Workshops that weld and handle small parts need a six-axis industrial robot arm, standing on the floor of an existing cell. They run it for two shifts a day with their own fitters and pay for their own repairs, so motors must be changed where the arm stands. At open days the same arm strikes tuned bronze bells, so each one comes with a mallet that leaves the bronze unmarked and can be swapped for a working tool.

The hall is indoors, with grinding dust and some splash. The existing cabinet supplies six servo channels and the brakes through two cables, whose plugs fit MIL-DTL-5015 sockets of shell size 32. The user also needs air by 6 mm tube and a four-core lead out on the arm.

It is a middle-priced product. The maker is a small machine builder. No tool may need thousands of parts to pay for itself, and fitters assemble by hand.

| Need | Target or limit |
|---|---|
| Payload | 6 kg, its centre up to 100 mm ahead of the tool face and 100 mm off its axis |
| Reach, base axis to wrist centre | 1.4 m |
| Equipment carried on the arm | 10 kg besides the payload |
| Turn about the base | at least 300° |
| Speed | first three axes 125°/s, last three 330°/s |
| Repeatability | 0.1 mm |
| Power failure | every axis holds |
| Mass with floor mounting | at most 300 kg |
| Floor | four M16 anchors on a 730 mm square; within 900 × 900 mm |
| Tool face | ISO 9409-1-40-4-M6 |
| Repair | any motor changed in place with hand tools |
| Volume | 300 a year |

---

I start with the worst pose: the arm stretched out level, with payload and equipment aboard. Shoulder to elbow is 570 mm. The forearm runs 700 mm on to the wrist centre, 100 mm above the elbow axis. With the shoulder 150 mm ahead of the base axis, the reach is 150 + 570 + √(700² + 100²) = 1,427 mm.

The payload's centre lies 100 mm ahead of the tool face and 100 mm off its axis, and that face is 100 mm from the wrist centre. So it is 224 mm from the wrist centre, and with the wrist bent to line it up, 6 kg hangs 0.57 + 0.707 + 0.224 = 1.50 m from the shoulder. With my mass estimates for the links, J2 must hold (21×0.27 + 13.6×0.62 + 7.3×1.07 + 2.5×1.3 + 6×1.50 + 10×0.68) × 9.81 ≈ 400 N m. That figure sizes the shoulder.

**Where the motors sit**

The elbow motor could stay at the shoulder and work through a parallel link. At the elbow, motor and reducer weigh 7.7 kg and cost J2 7.7 × 9.81 × 0.57 = 43 N m. A link would save that, but it adds pivots to maintain and limits how far the arm folds. I put the drive on the elbow.

The wrist motors raise the same question. Behind the elbow they would need concentric shafts down the forearm. In the wrist fork, two 0.6 kg motors cost J2 about 13 N m, and each comes out after a cover and a lid. They go in the fork.

The lower arm stands on one side of the shoulder. A yoke would need a second bearing in line with the first. The one-sided arm loads the J2 reducer's bearings with under 50 N m of tilt from weight and at most J1's peak of 980 as it swings, and they are rated for 1,666. It also leaves an open side where the hoses can be reached.

**Torque at each axis**

J1 and J2 use 1.5 kW motors of 4.9 N m. J2 goes through a 121:1 cycloidal reducer. At 80 % efficiency, 400 N m asks 400/(121 × 0.8) = 4.1 N m of the motor. The reducer is rated at 412 N m, so the margin is thin.

J1 has to leave its centre free for the harness. A motor on the axis would force the cables round the outside through 340° of turn. Instead, a 22-tooth pinion drives a 74-tooth gear round a fixed tube, and that gear drives a hollow 32.54:1 reducer, 109.5:1 in all. The tube's 44 mm bore passes trunks of 18 and 16 mm. J1's bearings see J2's peak of 1,029 N m plus about 60 kg × 9.81 × 0.15 m, some 1,120 N m against 1,764. Emergency stops of J1 and J2 may load both reducers' bearings harder, and I have yet to work out their torques.

J3 needs about 125 N m. Its 750 W motor gives 2.39 × 121 × 0.8 = 231. An emergency stop is the harder case, which I estimate at 1,225 N m. Sixteen M5 screws hold the reducer case on a 125 mm circle. Straight into aluminium they take 5 N m each, about 5 kN, and would slip at 16 × 5,000 × 0.15 × 0.0625 = 750 N m. In solid steel inserts they take 9 N m and hold 1,350. Nine M8 on the output hold about 1,280. Margins of 10 and 4 % over an estimate don't show that these joints hold: the stop's torque and their friction must be measured before release.

J4 has a 200 W motor above its axis, a belt and a hollow 80:1 strain-wave unit, rated at 34 N m. The hollow lets the wrist's five leads run through a sleeve of 16 mm bore. A separate crossed-roller bearing, 50 × 80 × 13, carries the forearm. It takes 670 N m of tilt, against an estimated 470 at J3's peak. An emergency stop at 1,225 N m would raise that to 470 × 1,225/612 = 940, which is beyond the rating, so this bearing is a weak spot. One rated for at least 1.5 × 940 = 1,410 N m, the usual margin for shocks, must replace it before release, with a larger hub, housing and nose on the elbow, whose mass J2 must also carry. The washers of J4's motor plate go in 1 mm clear of the present housing, so a wider one needs another way to hold that motor. The nose's twelve M4 screws must grow too: at 3.1 kN each, their joint, 97 mm outside and 74 inside, opens at 12 × 3,100 × (0.097² + 0.074²)/(8 × 0.097) = 710 N m.

With the load both 100 mm ahead and 100 mm aside, J5 sees 6 × 9.81 × 0.224 = 13 N m plus a little for the wrist itself; its drive is rated at 18. J4 sees about the same, of 34. J6 sees 5.9 of 11. J6's motor drives through a belt, a cross shaft and mitre gears, so J6 turns slightly with J5 and the controller must correct it.

**Castings, plate and bar**

At 300 a year a sand pattern pays and a metal mould doesn't. Base, turret, lower arm, elbow, forearm, fork, hoods and wrist covers are sand castings with 2.5 mm of stock on machined faces.

The lower arm is ductile iron because stiffness counts there: about 170 GPa against 70 for aluminium. At its waist it is a closed section of 88 × 71 mm with 8 mm walls. From the elbow outward weight counts more, so those castings are A356. The forearm tube is 61 mm outside and 46 inside; 470 N m gives 470,000/15,100 = 31 MPa, and a hard stop's 940 gives 62, where A356 yields at about 80 even as cast.

Flat parts are laser-cut. Hubs, shafts and flanges are turned, and the J4 hub and bearing housing are ground where they centre the gear and the bearing. Motors, reducers, bearings, seals, belts and connectors are bought.

The arm stands on an 800 mm square, 20 mm steel plate with clearance holes on the given anchors. The plate weighs 0.8² × 0.02 × 7,850 = 100 kg. The mallet has a beech head on an 8 mm stainless rod, in a holder that bolts to the tool face.

**Hoses and leads**

Above J1 the harness runs in a 32 mm corrugated hose through the lower arm to a gland on the elbow. A 16 mm hose beside it carries the user's lead and air. The gland faces the lower arm, so J3 goes only 45° over straight; it folds 170° the other way. Both trunks have at least 700 mm between clips to twist with J1. The cable tube is open at the top, so a groove under the foot drains what runs down it.

**Building and repairing it**

Plate, base and J1 gear go together first, then turret, J2 drive and lower arm. Elbow and wrist are built on the bench. The forearm tube joins them, and the harness is tied to its bracket last.

The J2 and J3 input gears are 32 mm across and leave with their motors through 40 mm bores. The brake leaves too, so the arm must be propped first. A makeshift prop could slip and drop the arm on a fitter, so each arm must come with one that holds both links; its shape and strength have yet to be worked out, for 400 N m about J2 and 125 about J3 in whatever pose a dead motor leaves the arm, and proved under load, before release. Before a J4, J5 or J6 motor or belt comes off, the tool must too, since no brake then holds that axis. The J5 and J6 belts slide off unflanged driven pulleys. J4's belt is the awkward one: the tail hood and belt cover come off, the motor is drawn back, and the wrist's two plugs are passed through the loop. Forearm and gear stay on.

**Check against the brief**

- Payload: met on rated torque at J2 to J6, by the estimated masses; without the equipment J2 holds 400 − 10 × 0.68 × 9.81 = 333 of 412 N m.
- Reach: met, 1,427 mm.
- Equipment, 10 kg: missed until harness, grease and the larger J4 bearing are counted, which I must do before release, and then to be tested. J2's sum is 402 N m before rounding, and 402 of 412 leaves them little: 10/(9.81 × 0.75) = 1.4 kg if it all sat at that bearing.
- Turn about the base: met, 340°.
- Speed: met by motor speed. The first three axes reach 140, 160 and 170°/s, the last three 450, 375 and 550. J4 at 450°/s needs 6,000 rpm, the motor's limit.
- Repeatability: to be tested on the whole arm, with each point approached from one side, as ISO 9283 has it. From both sides 0.1 mm is missed. The J1 gears have 0.2 mm of lash, which is 0.2/74/32.54 × 1,427 = 0.12 mm at full reach, and a cycloidal reducer may have an arcminute, which at J1 is 0.00029 × 1,427 = 0.41 mm, so closer gears wouldn't cure it. Critical points must be approached from one side, and the buyer has yet to be asked whether that suits the work.
- Power failure: missed until the larger J4 bearing is designed, since a hard stop puts 940 N m on one rated for 670. Every motor has a brake; holding torque, and in a hard stop the larger bearing, J3's screwed joints and the bearings of J1 and J2, to be tested.
- Mass: met on estimate, 260 kg with the plate.
- Floor: met, 800 × 800 mm on the given anchors.
- Tool face: met, four M6 on a 40 mm circle, 50 mm outside, 25 mm recess.
- Cabinet, air and user's lead: air and lead met, with a 6 mm air union on the elbow and a four-core lead to the tool. The two size 32 sockets fit the plugs' shells; whether contacts and encoder signals match, the buyer must still say.
- Mallet: it comes off with four M6 screws, once two M3 have freed the tool plug, so it can be swapped; whether its painted beech leaves the bronze unmarked is to be tested.
- Dust and splash: missed at the cable tube, whose open top lets both into the base, where the encoder board lies bare. It needs a flexible boot round the trunks, fixed to the turret, since they turn with it there. Elsewhere covers have nitrile gaskets and the gears have seals; to be tested.
- Repair: missed for the J2 and J3 motors until their prop is designed and proved. Hand tools reach every motor, and the belts can be changed in place too.
- Volume: patterns and laser-cut blanks suit 300 a year. Price: not costed.
- Two shifts a day: not shown; the life of reducers, bearings, belts and twisting trunks must be worked out from the user's work cycle.

One limit remains at the shoulder. About the last 23° of J2's forward travel can be used only if the arm stands on a pedestal.

The model still has the smaller J4 bearing, with the hub, housing and nose that fit it, and doesn't yet include the prop or the cable tube's boot.

design.py (build123d, millimetres) builds the pieces and their assembly, and ends with product, the parts list, where each made piece names the folder of its shop programs. Its other words: bodies: what moves as one, the first standing still; joins: how the copies of a body hold; joints: a tree, each at 0 in the pose drawn; couples: gears, screws, belts and cables; cables: drawn only; order: each copy with the way it comes from, and how far; show: about six seconds of the product at work; stands: false if it is held, hung or bolted down; mounted: what a wall, door or bench holds; in_place: wound, tied or threaded where it sits; yearly: how many are made in a year; spec: the ratings, loads, sizes and flows of such a product; drives: what moves each axis; tools: tool points with their payload; tolerances: datums, sizes and fits that matter, by piece. Part 1 of 6:

FILE: design.py
"""Six-axis industrial robot arm, 6 kg at 1.43 m, on its floor plate, with a bell mallet on the flange."""

import functools
import math
from bisect import bisect
from itertools import accumulate
from typing import NamedTuple

from build123d import *


X, Y, Z = (1, 0, 0), (0, 1, 0), (0, 0, 1)
NX, NY, NZ = (-1, 0, 0), (0, -1, 0), (0, 0, -1)
UP = (Align.CENTER, Align.CENTER, Align.MIN)
INSERT_M, INSERT_LENGTH, INSERT_SUNK = 8, 10, 1  # solid steel insert for M5: its outer thread, its length, and how far under the face it lies
PITCH = {3: 0.5, 4: 0.7, 5: 0.8, 6: 1, 8: 1.25, 10: 1, 14: 1, 16: 2, 32: 1.5}  # M10 (plugs), M14 (user's inlets) and M32 (gland) are fine threads
CLEAR = {3: 3.4, 4: 4.5, 5: 5.5, 6: 6.6, 8: 9, 16: 18}
CAP_HEAD = {3: (5.5, 2.5), 4: (7, 3), 5: (8.5, 4), 6: (10, 5), 8: (13, 6), 16: (24, 14)}  # ISO 4762: head, key
DRAFT, STOCK = 1.2, 2.5  # of the sand castings
LEAD = 0.6  # lead-in of seats and spigots
SLIP, PRESS = 0.04, 0.02  # play of a spigot in its H7 seat; how much tighter a dowel's or a bearing's seat is
SNUG, SNUG_LEAD = 0.01, 0.3  # play and lead-in of the ground pilots of J4
GRIND = 0.15  # stock a side on faces that are ground
RING_CORD, GROOVE_W, GROOVE_DEEP, RING_LEAD = 2, 2.8, 1.5, 1.2  # O-rings, their grooves, and the lead-in of a bore that takes one
THIN_CORD, THIN_GROOVE_W, THIN_GROOVE_DEEP = 1.5, 2, 1.15  # those of J4
GROOVES = {RING_CORD: (GROOVE_W, GROOVE_DEEP), THIN_CORD: (THIN_GROOVE_W, THIN_GROOVE_DEEP)}
GASKET_T, GASKET_GAP = 1, 0.8  # flat gaskets of the covers, free and squeezed
DOWEL_D, DOWEL_IN, SMALL_DOWEL_D, SMALL_DOWEL_IN = 6, 8, 4, 5  # dowels that clock the links, and their depth on either side
DIAMOND_LAND, DIAMOND_WAIST = 1, 2 / 3  # a link's dowel is relieved toward the spigot: it only clocks, and may lie 0.12 nearer or further
EARTH_SPOT, EARTH_SINK = 12, 1.5  # spot faces under the earth lugs, which stay bare


class Holes(NamedTuple):
    """A pattern of like holes. They start at the points and run against out; sunk: diameter and height of the room for a head."""
    at: list
    out: tuple
    d: float
    depth: float
    kind: str = "plain"  # plain, tapped or reamed
    through: bool = True
    sunk: tuple = ()


def tapped(at, out, m, depth, through=False, sunk=()):
    return Holes(at, out, m, depth, "tapped", through, sunk)


def clear(at, out, m, depth, sunk=()):
    return Holes(at, out, CLEAR[m], depth, sunk=sunk)


def reamed(at, out, d, depth, through=False):
    return Holes(at, out, d, depth, "reamed", through)


def dowelled(at, out, small=False):
    """Press seat of a clocking dowel."""
    return reamed(at, out, (SMALL_DOWEL_D if small else DOWEL_D) - PRESS, SMALL_DOWEL_IN if small else DOWEL_IN)


def earthing(faces, out, depth, through=False, sink=EARTH_SINK):
    """Threads and spot faces of earth lugs, at these points of a face; each wire has its own."""
    return tapped([tuple(Vector(face) - Vector(out) * sink) for face in faces], out, 4, depth, through, (EARTH_SPOT, sink + 1))


def polar(r, angle, centre=(0, 0)):
    return centre[0] + r * math.cos(math.radians(angle)), centre[1] + r * math.sin(math.radians(angle))


def circle(pcd, n, start=0, centre=(0, 0), skip=()):
    return [polar(pcd / 2, start + 360 * k / n, centre) for k in range(n) if k not in skip]


def grid(us, vs):
    return [(u, v) for u in us for v in vs]


def on_x(x, places):
    return [(x, u, v) for u, v in places]


def on_y(y, places):
    return [(u, y, v) for u, v in places]


def on_z(z, places):
    return [(u, v, z) for u, v in places]


# ---- Axes and pose
PLATE_T = 20
J2_X, J2_Z = 150, 450  # shoulder, from J1 and the foot
ARM_L, J4_Z, FORE_L, FLANGE_X = 570, 100, 700, 100  # J2 to J3, J3 up to J4, on to J5, on to the flange
BASE_TURN, LEAN, DROOP, BEND = 12, 22.5, 30.5, 41  # base against turret, lower arm back, forearm down, wrist up
J1_SWING, J2_FORWARD, J2_BACK, J3_FOLD, J3_OVER, J4_SWING, J5_SWING, J6_SWING = 170, 155, 85, 170, 45, 210, 130, 360  # J3 stops before the hoses meet the lower arm


# ---- Bought drives
class Motor(NamedTuple):
    """AC servo motor with brake and encoder."""
    frame: float
    length: float
    tail: float  # length of the encoder cap
    flange: float
    pilot: float
    pcd: float
    screw: int
    shaft: float
    reach: float  # of the shaft, from the flange
    key: float
    plug: tuple  # height, width and length of the power plug
    torque: float
    grams: int
    rear_lead: bool = False  # its power socket faces away from the flange


class Cycloid(NamedTuple):
    """Cycloidal reducer, measured from its output face."""
    od: float
    pilot: float
    flange: tuple
    case: tuple
    pcd: float
    count: int
    screw: int
    carrier: float
    length: float
    out_pcd: float
    dowel: tuple  # place in the carrier's face
    bore: float
    ratio: float


class Wave(NamedTuple):
    """Strain-wave reducer, measured from the back of its flange."""
    od: float
    flange: float
    pcd: float
    count: int
    screw: int
    body: float
    back: float
    front: float
    face: float
    out: float
    out_holes: list
    out_screw: int
    dowel: tuple
    recess: float
    shaft: float
    shaft_end: float
    ratio: int


MAIN_PLUG, SMALL_PLUG, ENCODER_PLUG, PLUG_NOSE = (24, 24, 24), (9, 13, 10), (9, 10, 9), 5
MAIN_MOTOR = Motor(100, 185, 40, 10, 95, 115, 8, 19, 45, 6, MAIN_PLUG, 4.9, 6800)  # J1 and J2
ELBOW_MOTOR = Motor(80, 145, 32, 8, 70, 90, 6, 19, 35, 6, SMALL_PLUG, 2.39, 3700)
ROLL_MOTOR = Motor(60, 112, 32, 7, 50, 70, 5, 14, 28, 0, SMALL_PLUG, 0.64, 1400, True)
WRIST_MOTOR = Motor(40, 95, 22, 5, 30, 46, 4, 8, 25, 0, SMALL_PLUG, 0.32, 600)  # J5 and J6
MOTOR_PILOT_H, KEY_H, MOTOR_GAP = 2.5, 2.5, 0.3
MOTOR_SEAT_H = MOTOR_PILOT_H + 0.2  # a motor bears on its flange, not on its pilot
CASE_RING_AT = 5  # of the O-ring on a cycloidal reducer's pilot, from its flange
SWING_GEAR = Cycloid(222, 180, (36, 56), (8, 66), 204, 16, 8, 144, 68, 120, (-60, 0), 53, 32.54)
SHOULDER_GEAR = Cycloid(168, 136, (20, 40), (6, 62), 152, 16, 6, 118, 66, 88, (-30, 0), 32, 121)
ELBOW_GEAR = Cycloid(136, 113, (12, 26), (6, 52), 125, 16, 5, 94, 57, 76, (0, 41.5), 32, 121)
INPUT_GRIP, INPUT_L = 21, 27  # input gear: solid end under its screw, sleeve on the motor's shaft
ROLL_GEAR = Wave(97, 5, 88, 12, 4, 74, 25.5, 8.5, 10, 58, circle(40, 8), 5, polar(20, 22.5), 32, 25, 31.5, 80)
BEND_GEAR = Wave(74, 8, 66, 12, 3, 58, 0, 27, 30, 44, circle(24, 6, skip=(0,)), 5, (12, 0), 0, 8, 20.5, 80)
TWIST_GEAR = Wave(70, 22, 63, 8, 3, 56, 10, 29, 30, 44, circle(33, 8, 22.5), 3, (-16.5, 0), 20, 8, 44, 50)
ROLL_BORE, ROLL_INPUT_D, ROLL_INPUT_HOLES = 21, 34, circle(27.5, 6)
INPUT_SEAL, ROLL_INPUT_END = (ROLL_GEAR.shaft, ROLL_GEAR.recess, 4), ROLL_GEAR.face - 4  # a lip seal at either end of the hollow input shuts the grease in
TWIST_COLLAR = 2  # on the input of J6, behind its housing
BUFFER_D, BUFFER_H, BUFFER_STUD = 30, 20, (6, 8)  # polyurethane buffers of J2
STOP_SLEEVE, STOP_DOWEL_D, SWING_DOWEL_L, ELBOW_DOWEL_L, STOP_OUT = (15.6, 32, 18), 16, 60, 40, 20  # J1 and J3: polyurethane sleeves on hardened dowels
PLUG_L = 8  # DIN 906 M10x1

# ---- Floor plate
PLATE_W, PLATE_CORNER = 800, 15
FOOT_SPOTS = grid((-140, 140), (-140, 140))
FOOT_PINS, FOOT_PIN_D, FOOT_PIN_IN, FOOT_PIN_OUT = [(0, -152), (40, 152)], 10, 14, 10  # a round and a diamond pin locate the base
PLATE_HOLES = [clear(on_z(PLATE_T, grid((-365, 365), (-365, 365))), Z, 16, PLATE_T),  # floor anchors
               tapped(on_z(PLATE_T, FOOT_SPOTS + grid((-250, 250), (-205, 205))), Z, 16, PLATE_T, True),
               reamed(on_z(PLATE_T, FOOT_PINS), Z, FOOT_PIN_D - PRESS, PLATE_T, True)]
JACK_HOLES = tapped(on_z(PLATE_T, grid((-325, 325), (-335, 335))), Z, 16, PLATE_T, True)  # levelling screws
JACK_RISE = 5  # of their heads

# ---- Base
FOOT_W, FOOT_R, FOOT_T, FOOT_PAD_D, FOOT_PAD_Z = 340, 30, 22, 46, 25
BELL = [(146, FOOT_T), (138, 34), (119, 155), (116, 214.5)]  # radius and height
CEILING_Z, DECK_Z, COLLAR_Z, SWING_Z = 156, 184, 212, 180  # inside of the bell, deck, rim of the seal's collar, seat of the J1 reducer
BELL_ROOM = [(127, -STOCK), (126, 34), (110, 145), (100, CEILING_Z)]
DRAIN = (10, 3)  # groove under the foot, for what runs down the cable tube
SWING_SEAL = (SWING_GEAR.pilot, 200, 10)
BOX_X, BOX_W, BOX_H, BOX_WALL = -200, 170, 150, 9  # connector box
BOX_WINDOW = (140, 100, 78)  # width, height, middle
STOP_AT, STOP_PIN, STOP_PIN_IN = (58, 144), (20, 60), 30  # J1 stop: a soft pin in the turret, which bends in a crash and is then renewed
STOP_POST, ZERO_AT, ZERO_D, RIB_Z = (-STOP_AT[0], -STOP_AT[1]), (-20, 152), 8, 202  # its post, opposite; a pin through the turret into the base sets J1 to zero
BASE_RIBS = [(STOP_POST, 40), (ZERO_AT, 22)]  # place and width
TUBE_D, TUBE_BORE, TUBE_FLANGE, TUBE_FLANGE_T, TUBE_Z, TUBE_TOP = 50, 44, 76, 5, 170, 301  # cable tube
TUBE_RING = 52  # bore of the O-ring under its flange
TUBE_SPOTS, CARRIER_SPOTS = circle(63, 4, 45), circle(SWING_GEAR.out_pcd, 12, 15)
PANEL_W, PANEL_H, PANEL_T = 160, 128, 5  # connector plate
PANEL_SPOTS = grid((-50, 0, 50), (BOX_WINDOW[2] - 57, BOX_WINDOW[2] + 57))
BASE_CLIPS, BASE_EARTH, BASE_INLET = [(62, 0), (0, 62)], [(-36, -66), (8, -76), (44, -62)], (118, 0, 191)
BASE_HOLES = {"foot": clear(on_z(FOOT_PAD_Z, FOOT_SPOTS), Z, 16, FOOT_PAD_Z),
              "pins": reamed(on_z(0, FOOT_PINS), NZ, FOOT_PIN_D, 14),
              "jacks": tapped(on_z(0, grid((-100, 100), (-150, 150))), NZ, 8, FOOT_T, True),  # to lift it off its dowels
              "carrier": tapped(on_z(SWING_Z, CARRIER_SPOTS), Z, 8, 16),
              "tube": tapped(on_z(TUBE_Z, TUBE_SPOTS), Z, 4, 8.5),
              "dowel": reamed(on_z(SWING_Z, [SWING_GEAR.dowel]), Z, DOWEL_D - PRESS / 2, DOWEL_IN),  # a lighter press, in grey iron
              "stop": reamed(on_z(RIB_Z, [STOP_POST]), Z, STOP_DOWEL_D - PRESS, SWING_DOWEL_L - STOP_OUT),
              "zero": reamed(on_z(RIB_Z, [ZERO_AT]), Z, ZERO_D, 12),
              "grease": tapped([BASE_INLET], X, 10, 21, True),  # inlet of J1, under the reducer
              "clips": tapped(on_z(CEILING_Z, BASE_CLIPS), NZ, 5, 10),
              "earth": earthing(on_z(CEILING_Z, BASE_EARTH), NZ, 9),
              "panel": tapped(on_x(BOX_X, PANEL_SPOTS), NX, 5, 12)}
SOCKET_D, SOCKET_FLANGE, SOCKET_FLANGE_T, SOCKET_PITCH = 50.8, 57.2, 3, 44.45  # flange sockets to MIL-DTL-5015, shell size 32
SOCKET_BACK = (46.8, 16)
SOCKET_SPOTS, EARTH_AT, LUG_T, LUG_L, LUG_RISE, LOCK_WASHER = [(-44, 22), (44, 22)], (0, 43), 0.8, 16, 4.5, (4.1, 7.6, 0.9)
USER_SPOTS, USER_M, USER_HEX, USER_BACK = [(0, 26), (0, 4)], 14, 17, 16  # the user's socket and air inlet, between them
USER_LEAD_D, AIR_D, AIR_BORE, AIR_IN = 4, 6, 4, 12  # the user's lines, and how far the tube goes into a fitting
SOCKET_SCREWS = [(u + a, v + b) for u, v in SOCKET_SPOTS for a, b in circle(SOCKET_PITCH * math.sqrt(2), 4, 45)]
BOARD_W, BOARD_H, BOARD_T, BOARD_V, STANDOFF_H = 120, 42, 1.6, -26, 10  # encoder board, on the back of the connector plate
BOARD_SPOTS = grid((-55, 55), (-16, 16))
BOARD_INLET, BOARD_OUTLET, BOARD_PLUG_H = (-40, 0), (40, 0), 9
CELL_Y, CELL_PEG, CELL_PEG_D = 11, (23.24, -6), 2.64  # holder of an AA cell, Keystone 2460

# ---- Turret
DISC_R, DISC_Z, DISC_TOP, DISC_EDGE = 116, SWING_Z + SWING_GEAR.flange[1], 300, 7
SEAT_Z, TURRET_SEAT = 296, 284  # machined seats on the disc, and of its screws
SWING_SEAT_D = SWING_GEAR.pilot + SLIP  # F8: too wide for the boring head, so it is milled
GEAR_MODULE, GEAR_TEETH, PINION_TEETH, BACKLASH = 2, 74, 22, 0.1
PINION_ANGLE, PINION_CD = 78, GEAR_MODULE * (GEAR_TEETH + PINION_TEETH) / 2
PINION_AT = polar(PINION_CD, PINION_ANGLE)
GEAR_Z, GEAR_W, GEAR_BORE, GEAR_SEAT, GEAR_SPOTS = 254, 16, 64, 10, circle(76, 6)
PINION_Z, PINION_W, PINION_L, PINION_HUB, PINION_ROOM, PINION_FLOOR = 252, 20, 36, 34, 54, 247
ROOF_Z, GEAR_BEARING, TUBE_SEAL = 274, (60, 78, 10), (TUBE_D, 72, 8)
BEARING_TOP, SEAL_Z, SEAL_LIP = ROOF_Z + GEAR_BEARING[2] + 0.5, 290, 68
MOTOR_PAD, CLAMP_PAD, NOSE_X = (-38, 78, 162), (-86, -14, -156), 156  # tongues of the disc: from x, to x, out to y
SHOULDER_R, SHOULDER_Y, SHOULDER_BACK, SHOULDER_FLOOR = 86, -36, 20, -6  # barrel: reducer seat, motor seat, floor of the bore
SHOULDER_BACK_R = 70
UPRIGHT = [(57, 280), (57, 455), (190, 400), (188, 340), (NOSE_X - 1, 305), (NOSE_X - 1, 280)]
UPRIGHT_Y = (30, 14)
GUSSET = [(-79, 280), (-79, 333), (35, 447), (75, 447), (75, 340), (-39, 340), (-39, 280)]
GUSSET_Y = (14, 5)
EAR_ANGLE, EAR_R, EAR_D, EAR_HOLE, EAR_Y = 92, 96, 24, 12, (24, 4)  # a stepped pin through this ear into the arm's lug sets J2
EAR_TIP_R, EAR_TIP_D = 110, 18  # a second hole takes the screw that holds that pin's flange
EYE_ANGLE, EYE_R, EYE_D, EYE_HOLE, EYE_Y = 135, 105, 32, 14, (10, 4)  # lifting eye, for a 3/8 in shackle
J2_STOP_R, J2_OVERRUN, LUG_ANGLE, ARM_LUG = 106, 2, -14, (34, 26, -39)  # the arm's lug: length, width, tip
STOP_BLOCK, STOP_FLOOR, STOP_SEAT, STOP_AXIS, STOP_SPOTS = (40, 30, 40), -31, 31, 23, (14.5, 30.5)  # steel blocks that back the buffers
STOP_FRONT = ARM_LUG[1] / 2 + BUFFER_H
STOP_HEEL = STOP_FRONT + STOP_BLOCK[0]
J2_STOPS = [(90 + LUG_ANGLE + way * (swing + J2_OVERRUN), way) for swing, way in ((J2_BACK, 1), (J2_FORWARD, -1))]  # the lug's angle where it meets a buffer, and its way


def j2_stop(stop, ahead, r=J2_STOP_R):
    """A place so far ahead of the middle of the lug, as it meets that stop."""
    angle, way = stop
    return polar(ahead, angle + 90 * way, polar(r, angle, (J2_X, J2_Z)))


HOLDER_AT, HOLDER_TURN = (-50, -110), 65  # hose holder on the disc
HOLDER_W, HOLDER_H, HOLDER_T, HOLDER_AXIS, HOLDER_PITCH, HOLDER_SEAT = 72, 51, 24, 28, 50, 35
HOSE_D, THIN_HOSE_D = 32, 16
NAME_AT, NAME_W, NAME_H, NAME_T, NAME_PITCH = (12, 364), 70, 40, 1, 62
BRACKET_T, BRACKET_SPOTS = 4, [(-58, 344), (-46, 356)]
BRACKET = [(-70, 334), (-38, 334), (-38, 394), (-98, 394), (-98, 379), (-70, 379)]
BRACKET_TIES = [(-88, 386.5), (-52, 386.5)]
TIE_W, TIE_T, BRACKET_TIE = 3.6, 1.2, (28, 25, 6)  # cable ties: inside length, height and corner
TURRET_EARTH, TRUNK_CLIP_SPOTS = grid((40,), (392, 408, 424)), [(-16, 349), (40, 349)]  # on the back of the gusset
MOTOR_RING, OUTPUT_RING, ELBOW_RING = 70, 40, 52  # bores of the O-rings
MOTOR_HOLE = 40  # round the input gears
TURRET_SPOTS = circle(SWING_GEAR.pcd, SWING_GEAR.count, PINION_ANGLE, skip=(0, 1, 12, 13, 15))
TURRET_HOLES = {"case": clear(on_z(TURRET_SEAT, TURRET_SPOTS), Z, 8, TURRET_SEAT - DISC_Z, (15, DISC_TOP + 2 - TURRET_SEAT)),
                "swing motor": tapped(on_z(SEAT_Z, circle(MAIN_MOTOR.pcd, 4, 225, PINION_AT)), Z, 8, 13),
                "holder": tapped(on_z(SEAT_Z, circle(HOLDER_PITCH, 2, HOLDER_TURN, HOLDER_AT)), Z, 6, 12),
                "grease": tapped(on_z(SEAT_Z, [(28, -58)]), Z, 10, SEAT_Z - ROOF_Z, True, (16, 6)),  # outlet of J1
                "zero": reamed(on_z(DISC_Z, [ZERO_AT]), NZ, ZERO_D, DISC_TOP + 1 - DISC_Z, True),
                "swing dowel": dowelled(on_z(DISC_Z, [polar(SWING_GEAR.pcd / 2, PINION_ANGLE + 180 + 180 / SWING_GEAR.count)]), NZ),
                "stop pin": reamed(on_z(DISC_Z, [STOP_AT]), NZ, STOP_PIN[0] - 1.5 * PRESS, STOP_PIN_IN),
                "reducer": tapped(on_y(SHOULDER_Y, circle(SHOULDER_GEAR.pcd, SHOULDER_GEAR.count, 11.25, (J2_X, J2_Z))), NY, 6, 12),
                "shoulder dowel": dowelled(on_y(SHOULDER_Y, [polar(SHOULDER_GEAR.pcd / 2, 180 - 360 / SHOULDER_GEAR.count, (J2_X, J2_Z))]), NY),
                "stops": tapped(on_y(STOP_FLOOR, [j2_stop(stop, STOP_FRONT + u) for stop in J2_STOPS for u in STOP_SPOTS]), NY, 8, 17),
                "name": tapped(on_y(-GUSSET_Y[0], circle(NAME_PITCH, 2, 0, NAME_AT)), NY, 3, 7),
                "shoulder motor": tapped(on_y(SHOULDER_BACK, circle(MAIN_MOTOR.pcd, 4, 45, (J2_X, J2_Z))), Y, 8, 13),
                "shoulder grease": tapped(on_y(SHOULDER_BACK, circle(120, 2, 90, (J2_X, J2_Z))), Y, 10, SHOULDER_BACK - SHOULDER_FLOOR, True),
                "bracket": tapped(on_y(GUSSET_Y[1], BRACKET_SPOTS), Y, 5, 10),
                "clips": tapped(on_y(GUSSET_Y[1], TRUNK_CLIP_SPOTS), Y, 5, 10),
                "earth": earthing(on_y(GUSSET_Y[1], TURRET_EARTH), Y, 9),
                "ear": reamed(on_y(-EAR_Y[0], [polar(EAR_R, EAR_ANGLE, (J2_X, J2_Z))]), NY, EAR_HOLE, sum(EAR_Y), True),
                "ear tip": clear(on_y(-EAR_Y[0], [polar(EAR_TIP_R, EAR_ANGLE, (J2_X, J2_Z))]), NY, 6, sum(EAR_Y)),
                "eye": Holes(on_y(-EYE_Y[0], [polar(EYE_R, EYE_ANGLE, (J2_X, J2_Z))]), NY, EYE_HOLE, sum(EYE_Y))}

# ---- Lower arm: x from J2 to J3, z to the back
ARM_PARTING, ARM_FACE, OUTPUT_Y, ARM_SEAT, ARM_FLOOR = -92, -72, -76, -84.5, -93
# x, from z, to z, inner side, outer side, fullness outside and inside, widest line
ARM_ROWS = [(-77, -77, 77, 76, 158, (3.4, 5), 92), (25, -74, 74, 76, 158, (3.4, 5), 92), (100, -58, 61, 77, 156, (3.4, 5), 92), (200, -44, 53, 80, 153, (3.4, 4), 92),
            (300, -37, 51, 81, 152, (3.4, 4), 92), (390, -37, 54, 80, 153, (3.4, 4), 92), (480, -50, 64, 76, 155, (3.4, 5), 92), (550, -63, 66, 76, 156, (3.4, 5), 92), (636, -66, 66, 76, 156, (3.4, 5), 92)]
ARM_ROOM_ROWS = [(-68, -68, 68, 95, 150, (3.4, 6), 106), (25, -66, 66, 95, 150, (3.4, 6), 106), (100, -50, 53, 90, 148, (3.4, 5), 106), (200, -36, 45, 88, 145, (3.4, 4), 106),
                 (300, -29, 43, 89, 144, (3.4, 4), 106), (390, -29, 46, 89, 145, (3.4, 4), 106), (480, -42, 56, 95, 147, (3.4, 6), 106), (550, -55, 58, 95, 148, (3.4, 6), 106), (628, -58, 58, 95, 148, (3.4, 6), 106)]
LOWER_MOUTH = [(-90, -109), (0, -114), (48, -128), (74, -165)]  # curves that open the ends: x, y
UPPER_MOUTH = [(650, -109), (560, -111), (485, -126), (432, -162)]
ARM_PADS, PAD_L, PAD_W, PAD_PITCH = [(108, 0, -160), (356, 6, -157)], 60, 22, 27  # equipment pads: x, z, face
SHOULDER_PAD_R, ELBOW_PAD_R = 70, 59
SHOULDER_WELL, ELBOW_WELL = 108, 96  # machined floors
J3_STOP_PLACES, J3_STOP_BOSS = [(88, 122), (95, 160)], 15  # radius and angle of the stops for the elbow's boss and lug
J3_ZERO_R, J3_ZERO_ANGLE, J3_ZERO_PAD = 82, -70, 20  # a pin through the elbow's ear into the arm sets the forearm square to it
J3_STOPS, J3_ZERO_AT = [polar(*place, (ARM_L, 0)) for place in J3_STOP_PLACES], polar(J3_ZERO_R, J3_ZERO_ANGLE - 90, (ARM_L, 0))
ARM_HOLDERS = [(15, 0), (499, 6)]
ARM_EARTH, OUTLET_X, OUTLET_WALL, OUTLET_L = (34, 0), 72, 2, 16  # the arm's earth wire leaves the thick hose by an outlet above the lower holder
SHOULDER_SPOTS = circle(SHOULDER_GEAR.out_pcd, 12, 15)
ELBOW_SPOTS, CAP_SPOTS = circle(ELBOW_GEAR.out_pcd, 12, 90, skip=(0, 4, 8)), circle(68, 3, 90)
CAP_D, CAP_T, CAP_SEAT = 94, 11, 5
ARM_HOLES = {"shoulder": clear(on_y(ARM_SEAT, SHOULDER_SPOTS), NY, 8, OUTPUT_Y - ARM_SEAT, (15, ARM_SEAT - ARM_FLOOR)),
             "elbow": clear(on_y(ARM_SEAT, [(ARM_L + u, v) for u, v in ELBOW_SPOTS]), NY, 8, OUTPUT_Y - ARM_SEAT, (15, ARM_SEAT - ARM_FLOOR)),
             "cap": tapped(on_y(ARM_FLOOR, [(ARM_L + u, v) for u, v in CAP_SPOTS]), NY, 5, 9),
             "holders": tapped(on_y(ARM_FLOOR, [p for at in ARM_HOLDERS for p in circle(HOLDER_PITCH, 2, 90, at)]), NY, 6, 11.5),
             "grease": tapped(on_y(ARM_FLOOR, [(-6, 0), (ARM_L, 0)]), NY, 10, OUTPUT_Y - ARM_FLOOR, True),
             "earth": earthing(on_y(ARM_FLOOR, [ARM_EARTH]), NY, 9, sink=0.5),
             "pads": tapped([(x, y, z + side * PAD_PITCH / 2) for x, z, y in ARM_PADS for side in (-1, 1)], NY, 5, 16, True),
             "dowels": dowelled(on_y(OUTPUT_Y, [SHOULDER_GEAR.dowel, (ARM_L + ELBOW_GEAR.dowel[0], ELBOW_GEAR.dowel[1])]), Y),
             "J2 zero": reamed(on_y(ARM_LUG[2], [polar(EAR_R, LUG_ANGLE)]), Y, EAR_HOLE / 2, 10),
             "J3 zero": reamed(on_y(ARM_FACE, [J3_ZERO_AT]), Y, ZERO_D, 8),
             "stops": reamed(on_y(ARM_FACE, J3_STOPS), Y, STOP_DOWEL_D - PRESS, ELBOW_DOWEL_L - STOP_OUT + 4, True)}

# ---- Elbow housing: x along the forearm, z up from J3
ELBOW_R, ELBOW_HALF, ELBOW_SIDE_WALL, ELBOW_SEAT, ELBOW_FLOOR, ELBOW_BACK = 70, 48, 9, 50, -16, 4
ELBOW_REAR, ELBOW_FRONT, ELBOW_TOP, ELBOW_SILL = 15, 148, 188, 84
ELBOW_ROOM = [(0, 94), (26, 94), (26, 40), (60, -29), (140, 51), (140, 182.5), (0, 182.5)]
MOTOR_POCKET, MOTOR_POCKET_R, MOTOR_FLOOR = 103, 22, 88
LEAD_WINDOW = (62, 14, 44, 24, 12, 34)  # from the motor's pocket to the room: x, z, length, height, from y, to y
NOSE_R, NOSE_FROM, NOSE_FACE, NOSE_BACK = 52, 128, 157, 132
NOSE_BLOCK = (137.5, 90, 21, 82, 53)  # raised block behind the nose: x, z, length, height, out to y
NOSE_LAND, NOSE_LAND_H = [(125, 34), (142, 51), (142, 62), (125, 62)], 1.5  # low step from the block to the belly
ELBOW_BLEND = 6
SIDE_AT, SIDE_W, SIDE_H, SIDE_T, SIDE_WINDOW = (60, 152), 86, 64, 6, (66, 42)  # side cover
SIDE_SPOTS = grid((-37, 37), (-26.5, 26.5))
GLAND_M, GLAND_NUT, GLAND_H = 32, 42, 18
OVAL_AT, OVAL_L, OVAL_PITCH = (76, 96), 44, 22  # equipment pad
BAR_PAD, BAR_Y, BAR_X, BAR_L, BAR_W, BAR_T = (143, 89, 58), 56, 134, 74, 24, 4  # zero bar and its pad: x, z, length
BAR_SPOTS, BAR_SIGHT, BAR_PIN = [(145, J4_Z - 6), (145, J4_Z + 6)], (183, J4_Z), 5
BAR_DOWELS, BAR_DOWEL_IN = grid((139,), (J4_Z - 9, J4_Z + 9)), 6  # a round and a diamond pin locate the bar, flush under its paint
PORT_AT, PORT_D = (50, 70), 28  # spare port, plugged; its boss is the elbow's backward stop
PORT_PAD = (74, 70, 22, 18)  # a second one beside it: x, z, length, height
BELT_AT, BELT_WINDOW, BELT_COVER, BELT_COVER_T, BELT_SEAT = (86, 105), (90, 56), (110, 76), 2, 53  # in the far wall, for the belt of J4, its gauge and the wrist's plugs
BELT_SPOTS = grid((-50, 0, 50), (-33, 33))
INNER_PAD, INNER_Y = (68, 91, 54, 28), -34  # inside the near wall, opposite that window: x, z, length, height
ANGLE_AT, ANGLE_FOOT, ANGLE_LEG, ANGLE_W, ANGLE_T = (44, 92), 19, 64, 24, 2  # connector bracket: its heel, and its size
ANGLE_SPOTS, ANGLE_SOCKETS = grid((12,), (-6, 6)), grid((20.5, 47.5), (4,))  # from the heel, along the foot and along the leg
WRIST_PLUG, WRIST_SOCKET, WRIST_SOCKET_LIP = (11, 20, 11), (11, 24, 12), 1.5  # height, width, length
LEAD_CLIP_AT = (86, 84)  # holds the leads of J3 away from the belt
HOSE_CLIP_AT, HOSE_CLIP_TURN, AIR_CLIP_AT = (32, 174), 30, (120, 168)  # on the far wall
UNION_D, UNION_L, INLINE_L, INLINE_NOSE = 12, 32, 23, (8, 7)  # the user's outlets: air union, and each half of the in-line connector
ELBOW_EARTH = grid((52, 84), (164,))  # inside the far wall, opposite the side cover
TOP_BOSSES, TOP_BOSS_D, TOP_BOSS_Z = grid((56, 105), (-32, 32)), 16, 202
ELBOW_LUG = (87, -12, 26, 28, 68)  # J3 stop: x, z, length, height, out to y
ROLL_CD, ROLL_MOTOR_X, ROLL_PLATE_T, ROLL_PLATE_W, ROLL_PLATE_H = 47.5, 96, 8, 73, 62
ROLL_POSTS, ROLL_POST_H, ROLL_POST_IN, ROLL_POST_SEAT, ROLL_GUIDE = grid((-31.5, 31.5), (J4_Z + ROLL_CD,)), 16, 24.5, 146, ROLL_PLATE_W + 0.4
POST_HOLE, POST_SPOTS = 10, [(y, z - 1) for y, z in ROLL_POSTS]  # the motor moves 1.5 up, and 3.5 down, which lifts the belt 2.2 off teeth of 1.94
JACK_IN = 3.5  # of the tension screw, from the plate's front; its tip passes the motor's pilot
POST_WASHER, RIB_FLOOR = (5.3, 15, 2), ELBOW_TOP + 0.5
HOOD_W, HOOD_R, HOOD_L, HOOD_FLANGE, HOOD_FLANGE_T, HOOD_WALL, HOOD_SPOTS = 114, 28, 108, 138, 6, 4, circle(126, 4)
HOOD_SEAT = 59  # the screws' seats begin so far from the middle
TAIL_Z, TAIL_W, TAIL_H, TAIL_DOME_W, TAIL_L, TAIL_SLOPE = 136, 96, 102, 75, 45, 7  # hood over the J4 motor
TAIL_SPOTS = grid((-43.5, 43.5), (-34, 34))
ELBOW_HOLES = {"reducer": tapped(on_y(-ELBOW_SEAT, circle(ELBOW_GEAR.pcd, ELBOW_GEAR.count, 180 / ELBOW_GEAR.count)), NY, INSERT_M, 13),
               "side": tapped(on_y(-ELBOW_SEAT, [(SIDE_AT[0] + u, SIDE_AT[1] + v) for u, v in SIDE_SPOTS]), NY, 4, 11, True),
               "oval": tapped(on_y(-ELBOW_SEAT, circle(OVAL_PITCH, 2, 0, OVAL_AT)), NY, 5, 10),
               "port": tapped(on_y(-ELBOW_LUG[4], [PORT_AT]), NY, 10, 10),
               "port way": Holes(on_y(-ELBOW_LUG[4], [PORT_AT]), NY, 8, ELBOW_LUG[4] - ELBOW_HALF + ELBOW_SIDE_WALL),
               "dowel": dowelled(on_y(-ELBOW_SEAT, [polar(ELBOW_GEAR.pcd / 2, 180 - 360 / ELBOW_GEAR.count)]), NY),
               "zero": reamed(on_y(-ELBOW_HALF, [polar(J3_ZERO_R, J3_ZERO_ANGLE)]), NY, ZERO_D, ELBOW_HALF + 4, True),
               "second port": tapped(on_y(-ELBOW_SEAT, [PORT_PAD[:2]]), NY, 10, ELBOW_SEAT - ELBOW_HALF + ELBOW_SIDE_WALL, True),
               "belt cover": tapped(on_y(BELT_SEAT, [(BELT_AT[0] + u, BELT_AT[1] + v) for u, v in BELT_SPOTS]), Y, 4, 8.5),
               "bracket": tapped(on_y(INNER_Y, [(ANGLE_AT[0] + u, ANGLE_AT[1] + v) for u, v in ANGLE_SPOTS]), Y, 4, 8),
               "lead clip": tapped(on_y(INNER_Y, [LEAD_CLIP_AT]), Y, 4, 8),
               "user clips": tapped(on_y(ELBOW_HALF, [HOSE_CLIP_AT, AIR_CLIP_AT]), Y, 5, ELBOW_SIDE_WALL, True),
               "grease": tapped([(1 - ELBOW_R, ELBOW_FLOOR - 6, 0)], NX, 10, ELBOW_R - ELBOW_GEAR.pilot / 2, True, (16, 4)),  # outlet of J3
               "bar": tapped(on_y(-BAR_Y, BAR_SPOTS), NY, 4, 7.5),
               "bar dowels": reamed(on_y(-BAR_Y, BAR_DOWELS), NY, SMALL_DOWEL_D - PRESS, BAR_DOWEL_IN),
               "bar pad": tapped(on_y(-BAR_Y, [(BAR_PAD[0], 70)]), NY, 5, 9.5),
               "lug": tapped(on_y(-ELBOW_LUG[4], [ELBOW_LUG[:2]]), NY, 8, 12),
               "motor": tapped(on_y(ELBOW_BACK, circle(ELBOW_MOTOR.pcd, 4, 45)), Y, 6, 13.5),
               "hood": tapped(on_y(ELBOW_SEAT, HOOD_SPOTS), Y, 4, 9),
               "tail": tapped(on_x(ELBOW_REAR, [(u, TAIL_Z + v) for u, v in TAIL_SPOTS]), NX, 4, 9),
               "nose": tapped(on_x(NOSE_FACE, circle(ROLL_GEAR.pcd, ROLL_GEAR.count, 15, (0, J4_Z))), X, ROLL_GEAR.screw, 12.5),
               "earth": earthing(on_y(ELBOW_HALF - ELBOW_SIDE_WALL, ELBOW_EARTH), NY, ELBOW_SIDE_WALL - EARTH_SINK, True),
               "posts": Holes(on_x(ROLL_POST_SEAT, POST_SPOTS), X, POST_HOLE, ROLL_POST_SEAT - ROLL_MOTOR_X - ROLL_PLATE_T, sunk=(21, 12)),
               "jack": clear([(ROLL_MOTOR_X + ROLL_PLATE_T - JACK_IN, 0, RIB_FLOOR)], Z, 4, 8),  # its screw draws the motor up and tensions the belt
               "top": tapped(on_z(TOP_BOSS_Z, TOP_BOSSES), Z, 5, 11)}


# ---- Belt drives
class Belt(NamedTuple):
    """HTD belt and its pulleys."""
    pitch: float
    teeth: int  # of each pulley
    back: float
    land: float
    tooth: tuple  # half a tooth of the belt
    groove: tuple  # depth, width
    flange: tuple  # diameter, thickness
    hub: tuple  # diameter, length
    screw: int


BELT_W, PULLEY_FACE = 9, 10.3
SET_ANGLES = (-45, 45)  # each pulley and mitre gear has two set screws, each on a flat of its own
ROLL_BELT = Belt(5, 26, 1.17, 0.57, ((0.58, 1.94), (1.07, 1.61), (1.44, 0.97), (1.6, 0)), (2.2, 3.2), (44, 1.2), (27, 7), 4)
WRIST_BELT = Belt(3, 30, 0.8, 0.38, ((0.35, 1.15), (0.65, 0.94), (0.88, 0.55), (1, 0)), (1.3, 2), (32, 1.2), (20, 7), 4)
ROLL_BELT_X, ROLL_PULLEY_SOCKET, ROLL_PULLEY_L, ROLL_PULLEY_HUB = 116, 3, 19, 44
ROLL_PULLEY_TEETH_L, ROLL_PULLEY_LEAD = 13.5, 2  # the belt slides on over the lead-in

# ---- Forearm: x along J4 from J3
# The crossed roller bearing that carries the forearm
ROLL_BEARING_D = 50  # bore
ROLL_BEARING_OD = 80  # outer diameter
ROLL_BEARING_B = 13  # width
ROLL_BEARING_PITCH = 64.3  # rollers' circle
ROLL_BEARING_ROLLER = 4.9  # roller diameter, about
ROLL_BEARING_SEAM = 80  # diameter at which the split shows
ROLL_BEARING, ROLL_SEAL = (ROLL_BEARING_D, ROLL_BEARING_OD, ROLL_BEARING_B), (60, 72, 7)
RING_X, RING_D, RING_L, RING_SPIGOT = NOSE_FACE + ROLL_GEAR.flange, 97, 29, 5  # bearing housing and seal ring together
NIP = 0.2  # housing and hub are so much shorter than the bearing, which may be 0.12 narrow: the screws clamp both of its rings
ROLL_RING, ROLL_RING_AT = 77, 3  # O-rings at both ends of the bearing housing: bore, and place on the seal ring's spigot
RING_SHOULDER = ROLL_GEAR.face - ROLL_GEAR.flange
RING_SPLIT = RING_SHOULDER + ROLL_BEARING[2] + RING_SPIGOT
HUB_X, HUB_NECK, HUB_D, HUB_L, HUB_T, HUB_SEAT, HUB_SPIGOT = NOSE_FACE + ROLL_GEAR.face, 29, 96, 40, 11, 17, 2.5
SLEEVE_D, SLEEVE_BORE, SLEEVE_X, GLUE = 18, 16, 98, 0.1  # cable sleeve in J4
BUSH_D, BUSH_L, BUSH_LIP = 20, 8, 3  # edge bush on its rear mouth
WRIST_LEADS = [polar(4.6, -45), polar(5.3, 45), polar(5.3, 225), polar(4.6, 135), (0, 0)]  # across the sleeve: J5 power and encoder, J6 encoder and power, earth
SMALL_LEAD_D, ENCODER_LEAD_D, EARTH_D, INSERT_L, INSERT_IN = 6, 4.5, 3, 12, 15
NECK_X, NECK_D, NECK_BORE, NECK_FLANGE_T, NECK_BLEND = HUB_X + HUB_L, 61, 46, 11, 4
NECK_END, NECK_PLATE = 497, (114, 94, 8)  # front flange: width, height, corner
SPIGOT_D, SPIGOT_H = 56, 2.5
NECK_SPOTS, FORK_SPOTS = circle(82, 8, 22.5), grid((-44.5, 44.5), (-39, 39))
FORK_SIDE_SPOTS, FORK_EDGE_SPOTS = circle(88, 2), circle(84, 2, 90)  # a shorter screw in the middle of each side
HUB_DOWEL, FORK_DOWEL, DRIVER_HOLE = (0, 41), (-43, 27), 9.5  # the hub's screws and their driver pass holes in the front flange
NECK_ISLAND = 70  # what stays as cast between the screw seats

# ---- Wrist: x from J5 along the forearm
FORK_REAR, FORK_R, FORK_HALF, FORK_GAP, CROTCH_X, CROTCH_R = NECK_END - FORE_L, 48, 58, 38, -89, 12
BAY, BAY_HALF, BAY_OPENING, BAY_CORNER = (-192, -96), 40, 26, 12  # motor bay
RECESS_Y, RECESS_R, RECESS_REAR, RECESS_CORNER = 48, 37.5, -194, 11  # under the side covers
LID_X, LID_L, LID_W, LID_T, LID_Z, LID_WINDOW = -146, 100, 88, 2, 49, (70, 52)
LID_SPOTS, LID_THREAD = grid((-42, 0, 42), (-35, 35)), LID_Z - BAY_HALF + BAY_CORNER / 2
COVER_R, COVER_H, COVER_RIM, COVER_FLAT, COVER_WALL, COVER_SEAT, COVER_SCREW_R = 47, 22, 7, 34, 4, 5, 42
COVER_SPOTS = grid((-174, -116, -58, 0), (-COVER_SCREW_R, COVER_SCREW_R)) + grid((-198,), (-22, 22)) + [polar(COVER_SCREW_R, a) for a in (-25, 25)]
BEND_CD, TWIST_CD, WRIST_PULLEY_Y = 168, 120, 54
MOTOR_PLATE, MOTOR_PLATE_SLOTS, SLOT_L = (46, 74, 5, 12), grid((-9, 9), (-31, 31)), 7  # width, height, thickness, corner
CHEEK_BEARING, CHEEK_SHOULDER, SHAFT_BEARING = (50, 65, 7), 61, (8, 19, 6)
BEND_SEAT_Y, FORK_EARTH = 45, (-70, 0)
J5_ZERO_AT, WRIST_ZERO_D = (42, 0), 4  # a pin through the near cheek into the body sets J5 to zero
CLIP_AT, GUIDE_D = (-24, 43, 46), 14  # wide clip on the far cheek, through which the tool cable slides
INDEX_AT, INDEX, INDEX_SPOT, INDEX_SPOTS = (0, *CLIP_AT[1:]), (20, 10, 2), 25, circle(12, 2)  # plate beside it: its notch shows the zero of J5 against a dot on the body
FORK_HOLES = {"neck": tapped(on_x(FORK_REAR, FORK_SPOTS), NX, 6, 16),
              "neck sides": tapped(on_x(FORK_REAR, FORK_SIDE_SPOTS), NX, 6, BAY[0] + 1 - FORK_REAR, True),
              "neck edges": tapped(on_x(FORK_REAR, FORK_EDGE_SPOTS), NX, 6, 10.5),
              "index": tapped([tuple(Vector(INDEX_AT) + spot) for spot in INDEX_SPOTS], Z, 3, 5),
              "dowel": dowelled(on_x(FORK_REAR, [FORK_DOWEL]), NX),
              "zero": reamed(on_y(-FORK_HALF, [J5_ZERO_AT]), NY, WRIST_ZERO_D, FORK_HALF - FORK_GAP, True),
              "earth": earthing(on_y(RECESS_Y, [FORK_EARTH]), Y, RECESS_Y - FORK_GAP - EARTH_SINK, True),
              "top": tapped(on_z(LID_Z, [(LID_X + u, v) for u, v in LID_SPOTS]), Z, 4, LID_THREAD, True),
              "bottom": tapped(on_z(-LID_Z, [(LID_X + u, v) for u, v in LID_SPOTS]), NZ, 4, LID_THREAD, True),
              "clip": tapped([CLIP_AT], Z, 4, 7.5, sunk=(24, 3)),
              "near cover": tapped(on_y(-FORK_HALF, COVER_SPOTS), NY, 4, 8.5),
              "far cover": tapped(on_y(FORK_HALF, COVER_SPOTS), Y, 4, 8.5),
              "twist plate": tapped(on_y(-RECESS_Y, [(u - TWIST_CD, v) for u, v in MOTOR_PLATE_SLOTS]), NY, 4, RECESS_Y - BAY_HALF, True),
              "bend plate": tapped(on_y(RECESS_Y, [(u - BEND_CD, v) for u, v in MOTOR_PLATE_SLOTS]), Y, 4, RECESS_Y - BAY_HALF, True),
              "reducer": tapped(on_y(BEND_SEAT_Y, circle(BEND_GEAR.pcd, BEND_GEAR.count, 180 / BEND_GEAR.count)), Y, BEND_GEAR.screw, BEND_SEAT_Y - FORK_GAP, True)}
BODY_R, BODY_SQUARE, BODY_NOSE, BODY_FACE = 36, 47, 70, 54  # wrist body
BODY_BORE, BODY_WALL_Y, BODY_SEAT_Y, BODY_THROAT = 34, 18, BEND_SEAT_Y + BEND_GEAR.flange - BEND_GEAR.face, 32
BODY_RECESS = (BEND_GEAR.body + 2, BODY_R - BODY_SEAT_Y - 2)  # round the J5 reducer's housing: diameter, depth
TRUNNION_SPOTS, TRUNNION_PILOT, TRUNNION_L, TRUNNION_COLLAR, TRUNNION_WAIST = circle(42, 6), 10, 15, (54, 3), 16
MITRE_MODULE, MITRE_TEETH, MITRE_FACE, MITRE_BACK, MITRE_HUB, MITRE_SCREW_AT = 1.25, 20, 5, 22, 19, 18.5
CROSS_END, CROSS_COLLAR, CROSS_TIP, FLAT = 10, 11, 73.5, 0.5  # cross shaft
MITRE_SPACER = (SHAFT_BEARING[0] + 0.1, CROSS_COLLAR, BODY_FACE - TWIST_GEAR.back - TWIST_COLLAR - MITRE_BACK)  # sets the second gear's mounting distance
BODY_HOLES = {"bend": clear(on_y(BODY_WALL_Y, BEND_GEAR.out_holes), NY, BEND_GEAR.out_screw, BODY_SEAT_Y - BODY_WALL_Y),
              "dowel": dowelled(on_y(BODY_SEAT_Y, [BEND_GEAR.dowel]), Y, True)._replace(through=True),
              "J5 zero": reamed(on_y(-BODY_R, [J5_ZERO_AT]), NY, WRIST_ZERO_D, 4.5),
              "J5 dot": Holes([(0, BODY_R - 3, BODY_R)], Z, 2, 1, through=False),
              "J6 zero": reamed([(J5_ZERO_AT[0] - 4, 0, -BODY_R)], NZ, WRIST_ZERO_D, 5),  # in line with the one in the flange's rim at zero, for a two-pin gauge
              "grease": tapped([(20, 0, BODY_R)], Z, 10, BODY_R - BODY_THROAT / 2 + 1, True),  # for the mitre gears
              "trunnion": tapped(on_y(-BODY_R, TRUNNION_SPOTS), NY, 3, 11.5),
              "reducer": tapped(on_x(BODY_FACE, circle(TWIST_GEAR.pcd, TWIST_GEAR.count, 22.5)), X, TWIST_GEAR.screw, 9.5)}

# ---- Tool flange to ISO 9409-1-40-4-M6
FLANGE_D, FLANGE_T, FLANGE_RECESS, FLANGE_RECESS_H, FLANGE_SEAT = 50, FLANGE_X - BODY_FACE - TWIST_GEAR.face, 25, 6, 10
FLANGE_SPOTS, FLANGE_PIN, FLANGE_PIN_IN = circle(40, 4, 45), [(20, 0)], 6
FLANGE_HOLES = {"tool": tapped(on_z(FLANGE_T, FLANGE_SPOTS), Z, 6, FLANGE_T, True),
                "pin": reamed(on_z(FLANGE_T, FLANGE_PIN), Z, 6, 8),  # H7; the pin belongs to the tool
                "dowel": dowelled(on_z(0, [TWIST_GEAR.dowel]), NZ, True),
                "zero": reamed([(-FLANGE_D / 2, 0, FLANGE_T / 2 + 2)], NX, WRIST_ZERO_D, 4),
                "reducer": clear(on_z(FLANGE_SEAT, TWIST_GEAR.out_holes), Z, 3, FLANGE_SEAT, (6, FLANGE_T - FLANGE_SEAT))}

# ---- Mallet
CHUCK_STEPS = [(62, 13), (61, 26), (59, 39), (48, 52), (43, 65), (38, 78)]
CHUCK_L, CHUCK_RIDGE, CHUCK_SPIGOT, CHUCK_SEAT = CHUCK_STEPS[-1][1], 3, 4, 26
ROD_D, ROD_L, ROD_ANGLE, ROD_CROSS, ROD_IN, ROD_SPOT = 8, 140, 42, 66, 10, 9  # the rod crosses the axis at ROD_CROSS
HEAD_D, HEAD_L, HEAD_NECK, HEAD_IN = 18, 50, 15, 13
TOOL_PLUG, TOOL_PLUG_AT, TOOL_PLUG_PITCH = (26, 14, 14), (27, 0, 14), 9  # grey plug of the tool cable, on a flat: length, width, height


# ---- Modelling helpers
def drill(*patterns):
    """Cuts the holes in the part that is being built; a blind thread or reamed seat has its drilled hole under it."""
    for holes in patterns:
        with Locations(*[Plane(p, z_dir=holes.out) for p in holes.at]):
            Hole(holes.d / 2, holes.depth + 0.01 * holes.through)
            if holes.kind == "tapped" and not holes.through:
                Hole((holes.d - PITCH[holes.d]) / 2, holes.depth + 2 * PITCH[holes.d])
            if holes.kind == "reamed" and not holes.through:
                Hole(round(holes.d - 0.2, 1) / 2, holes.depth + 1)
            if holes.sunk:
                Cylinder(holes.sunk[0] / 2, holes.sunk[1], align=UP, mode=Mode.SUBTRACT)


def outline(points, radius=0, plane=Plane.XY):
    with BuildSketch(plane) as shape:
        with BuildLine():
            Polyline(*points, close=True)
        make_face()
        if radius:
            fillet(shape.vertices(), radius)
    return shape.sketch


def turn(points, at=(0, 0, 0), axis=Z, mode=Mode.ADD):
    """Revolves a half section of radii and heights about the axis."""
    plane = Plane(at, z_dir=axis)
    revolve(outline(points, plane=Plane(at, x_dir=plane.x_dir, z_dir=-plane.y_dir)), Axis(at, axis), mode=mode)


def seat(at, out, d, depth, lead=LEAD):
    """Bores a seat with its lead-in into the face at that point."""
    turn([(0, -depth), (d / 2, -depth), *([(d / 2, -lead), (d / 2 + lead, 0)] if lead else [(d / 2, 0)]), (0, 0)], at, out, Mode.SUBTRACT)


def ring_groove(at, out, bore, cord=RING_CORD):
    """Face groove for an O-ring of that bore."""
    r, (width, depth) = (bore + cord) / 2, GROOVES[cord]
    turn([(r - width / 2, 0), (r - width / 2, -depth), (r + width / 2, -depth), (r + width / 2, 0)], at, out, Mode.SUBTRACT)


def side_plane(y=0):
    """The side view, x to the right and z up, at that y."""
    return Plane.XZ.offset(-y)


def rounded_box(w, h, r, at=(0, 0), plane=Plane.XY, angle=0):
    with BuildSketch(plane) as shape:
        with Locations(at):
            RectangleRounded(w, h, r, rotation=angle)
    return shape.sketch


def disc(d, at=(0, 0), plane=Plane.XY):
    with BuildSketch(plane) as shape:
        with Locations(at):
            Circle(d / 2)
    return shape.sketch


def oval(length, width, at=(0, 0), plane=Plane.XY, angle=0):
    with BuildSketch(plane) as shape:
        with Locations(at):
            SlotOverall(length, width, rotation=angle)
    return shape.sketch


def bullet(r, rear, corner, plane):
    """A band from x = rear that ends in a half circle about the origin."""
    with BuildSketch(plane) as shape:
        with BuildLine():
            Polyline((0, r), (rear, r), (rear, -r), (0, -r))
            ThreePointArc((0, -r), (r, 0), (0, r))
        make_face()
        fillet(shape.vertices().group_by(Axis.X)[0], corner)
    return shape.sketch

def drafted(sketch, amount, way, draft=DRAFT):
    """The sketch extruded that way, with draft."""
    face = sketch.faces()[0]
    plane = Plane(face.center(), z_dir=face.normal_at())
    solid = plane.from_local_coords(Solid.extrude_taper(plane.to_local_coords(face), (0, 0, amount), draft))
    return solid if (solid.center() - plane.origin).dot(Vector(way)) > 0 else solid.mirror(plane)


def drawn(sketch, near, far, mode=Mode.ADD, draft=DRAFT):
    """Extrudes a side view from the parting to both sides, with draft."""
    halves = [drafted(sketch, amount, way, draft) for amount, way in ((near, NY), (far, Y)) if amount]
    add(halves[0].fuse(halves[1]) if near and far else halves[0], mode=mode)


def face_off(sketch, out, amount=12):
    """Takes the stock off a machined face."""
    extrude(sketch, amount, dir=out, mode=Mode.SUBTRACT)


def section(x, z0, z1, inner, outer, powers, mid):
    """The outline of the lower arm at x: two halves of a superellipse that lean in from the widest line by twice the draft."""
    centre, half, edges = (z0 + z1) / 2, (z1 - z0) / 2, []
    for high, power in zip((outer - mid, inner - mid), powers):
        lean = min(math.tan(math.radians(2 * DRAFT)) * abs(high), 0.6 * half)
        turns = [k * math.pi / 400 for k in range(401)]
        rise = [abs(math.sin(t)) ** (2 / power) if 0 < k < 400 else 0 for k, t in enumerate(turns)]
        fine = [Vector(x, -mid - high * r, centre + (half - lean * r) * math.copysign(abs(math.cos(t)) ** (2 / power), math.cos(t))) for t, r in zip(turns, rise)]
        run = [0, *accumulate((b - a).length for a, b in zip(fine, fine[1:]))]
        spots = [(bisect(run, s := run[-1] * k / 12) - 1, s) for k in range(1, 12)]
        points = [fine[0], *(fine[i] + (fine[i + 1] - fine[i]) * ((s - run[i]) / (run[i + 1] - run[i])) for i, s in spots), fine[-1]]
        ways = [Vector(0, -way * high, -lean).normalized() * (run[-1] / 12) for way in (1, -1)]
        edges.append(Edge.make_spline(points, ways, parameters=list(range(13)), scale=False))
    return Face(Wire(edges))


def barrel_end(row, way):
    """Rows that close an end of the arm round its joint."""
    x, z0, z1, inner, outer, powers, mid = row
    shrink = lambda f: 1 - 1.3 * (1 - f) ** 4
    return [(x + way * z1 * (1 - math.sqrt(1 - f * f)), z0 * f, z1 * f, mid + (inner - mid) * shrink(f), mid + (outer - mid) * shrink(f), powers, mid)
            for f in (0.12, 0.2, 0.3, 0.4, 0.5, 0.6, 0.7, 0.8, 0.87, 0.93, 0.97, 0.99, 1)]


def sections(rows, count=40):
    """Sections at even steps, on curves that pass through the rows and never overshoot them."""
    flat = [(*r[:5], *r[5], r[6]) for r in barrel_end(rows[0], 1) + rows[1:-1] + barrel_end(rows[-1], -1)[::-1]]
    steps = [math.hypot(b[0] - a[0], max(abs(v - u) for u, v in zip(a[1:5], b[1:5]))) for a, b in zip(flat, flat[1:])]
    rates = [[(v - u) / h for u, v in zip(a, b)] for a, b, h in zip(flat, flat[1:], steps)]
    slopes = [rates[0], *([2 * p * q / (p + q) if p * q > 0 else 0 for p, q in zip(a, b)] for a, b in zip(rates, rates[1:])), rates[-1]]
    out = []
    for i in range(count):
        s, k = i * sum(steps) / (count - 1), 0
        while k < len(steps) - 1 and s > steps[k]:
            s, k = s - steps[k], k + 1
        t, h = s / steps[k], steps[k]
        r = [(1 + 2 * t) * (1 - t) ** 2 * a + t * (1 - t) ** 2 * h * p + t * t * (3 - 2 * t) * b + t * t * (t - 1) * h * q for a, b, p, q in zip(flat[k], flat[k + 1], slopes[k], slopes[k + 1])]
        out.append(section(*r[:5], r[5:7], r[7]))
    return out


# ---- Castings: each as the pattern gives it, with its stock, then its cored room, then machined
def base_casting():
    with BuildPart() as base:
        under = Plane.XY.offset(-STOCK)
        extrude(rounded_box(FOOT_W, FOOT_W, FOOT_R, plane=under), FOOT_T + STOCK, taper=DRAFT)
        fillet(base.edges().group_by(Axis.Z)[-1], 4)
        turn([(0, 0), (BELL[0][0], 0), *BELL, (SWING_SEAL[1] / 2 - STOCK, BELL[-1][1]), (SWING_SEAL[1] / 2 - STOCK - 1, DECK_Z + STOCK), (0, DECK_Z + STOCK)])
        with BuildPart() as box:
            extrude(rounded_box(-BOX_X - 40, BOX_W + 6, 10, ((BOX_X - 40) / 2 - 2 * STOCK, 0), under), BOX_H + STOCK, taper=DRAFT)
            fillet(box.edges().group_by(Axis.Z)[-1], 6)
        for (x, y), width in BASE_RIBS:
            angle = math.degrees(math.atan2(y, x))
            extrude(oval(width + 50, width, polar(-25, angle, (x, y)), Plane.XY.offset(RIB_Z + STOCK), angle), FOOT_T - 1 - RIB_Z - STOCK, taper=-DRAFT)
        turn([(0, DECK_Z + STOCK), (SWING_SEAL[1] / 2 - STOCK - 1, DECK_Z + STOCK), (SWING_SEAL[1] / 2 - STOCK, BELL[-1][1]), (0, BELL[-1][1])], mode=Mode.SUBTRACT)
        with Locations(*on_z(FOOT_T - 1, FOOT_SPOTS)):
            Cone(FOOT_PAD_D / 2 + 1, FOOT_PAD_D / 2, FOOT_PAD_Z + STOCK - FOOT_T + 1, align=UP)
    return base.part


def base_room():
    with BuildPart() as room:
        turn([(0, -STOCK), *BELL_ROOM, (0, BELL_ROOM[-1][1])])
        width, height, middle = BOX_WINDOW
        extrude(rounded_box(120, BOX_W - 2 * BOX_WALL, 8, (BOX_X + 76, 0), Plane.XY.offset(BOX_WALL + 3)), BOX_H - 2 * BOX_WALL - 3, taper=DRAFT)
        extrude(rounded_box(width, height, 6, (0, middle), Plane.YZ.offset(BOX_X - 10)), 30)
    return room.part


def make_base():
    with BuildPart() as base:
        add(base_casting())
        add(base_room(), mode=Mode.SUBTRACT)
        split(bisect_by=Plane.XY, keep=Keep.TOP)
        split(bisect_by=Plane.XY.offset(COLLAR_Z), keep=Keep.BOTTOM)
        split(bisect_by=Plane.YZ.offset(BOX_X), keep=Keep.TOP)
        for spot in FOOT_SPOTS:
            face_off(disc(FOOT_PAD_D + 4, spot, Plane.XY.offset(FOOT_PAD_Z)), Z)
        for spot, width in BASE_RIBS:
            face_off(disc(width + 2, spot, Plane.XY.offset(RIB_Z)), Z)
        extrude(rounded_box(70, DRAIN[0], 4.9, (FOOT_W / 2 - 20, 0)), DRAIN[1], mode=Mode.SUBTRACT)
        seat((0, 0, COLLAR_Z), Z, SWING_SEAL[1], SWING_SEAL[2] + 1)
        seat((0, 0, COLLAR_Z), Z, SWING_SEAL[1] - 4, COLLAR_Z - DECK_Z, 0)
        seat((0, 0, DECK_Z), Z, SWING_GEAR.carrier, DECK_Z - SWING_Z)
        seat((0, 0, SWING_Z), Z, TUBE_FLANGE, SWING_Z - TUBE_Z)
        seat((0, 0, TUBE_Z), Z, TUBE_BORE + 2, 20, 0)
        ring_groove((0, 0, TUBE_Z), Z, TUBE_RING)
        drill(*BASE_HOLES.values())
    return base.part


def stop_boss(stop, margin=0, y=0):
    """Outline of the boss under a stop block; it runs into the barrel."""
    return rounded_box(58 + 2 * margin, 58 + 2 * margin, 6 + 2 * margin, j2_stop(stop, STOP_HEEL - 17, J2_STOP_R - 8), side_plane(y), stop[0])


def stop_pocket(stop):
    """Its end wall backs the block."""
    return rounded_box(STOP_BLOCK[1] + 14, STOP_BLOCK[0] + 8, 6.5, j2_stop(stop, STOP_HEEL - STOP_BLOCK[0] / 2 - 4), side_plane(STOP_FLOOR), stop[0])
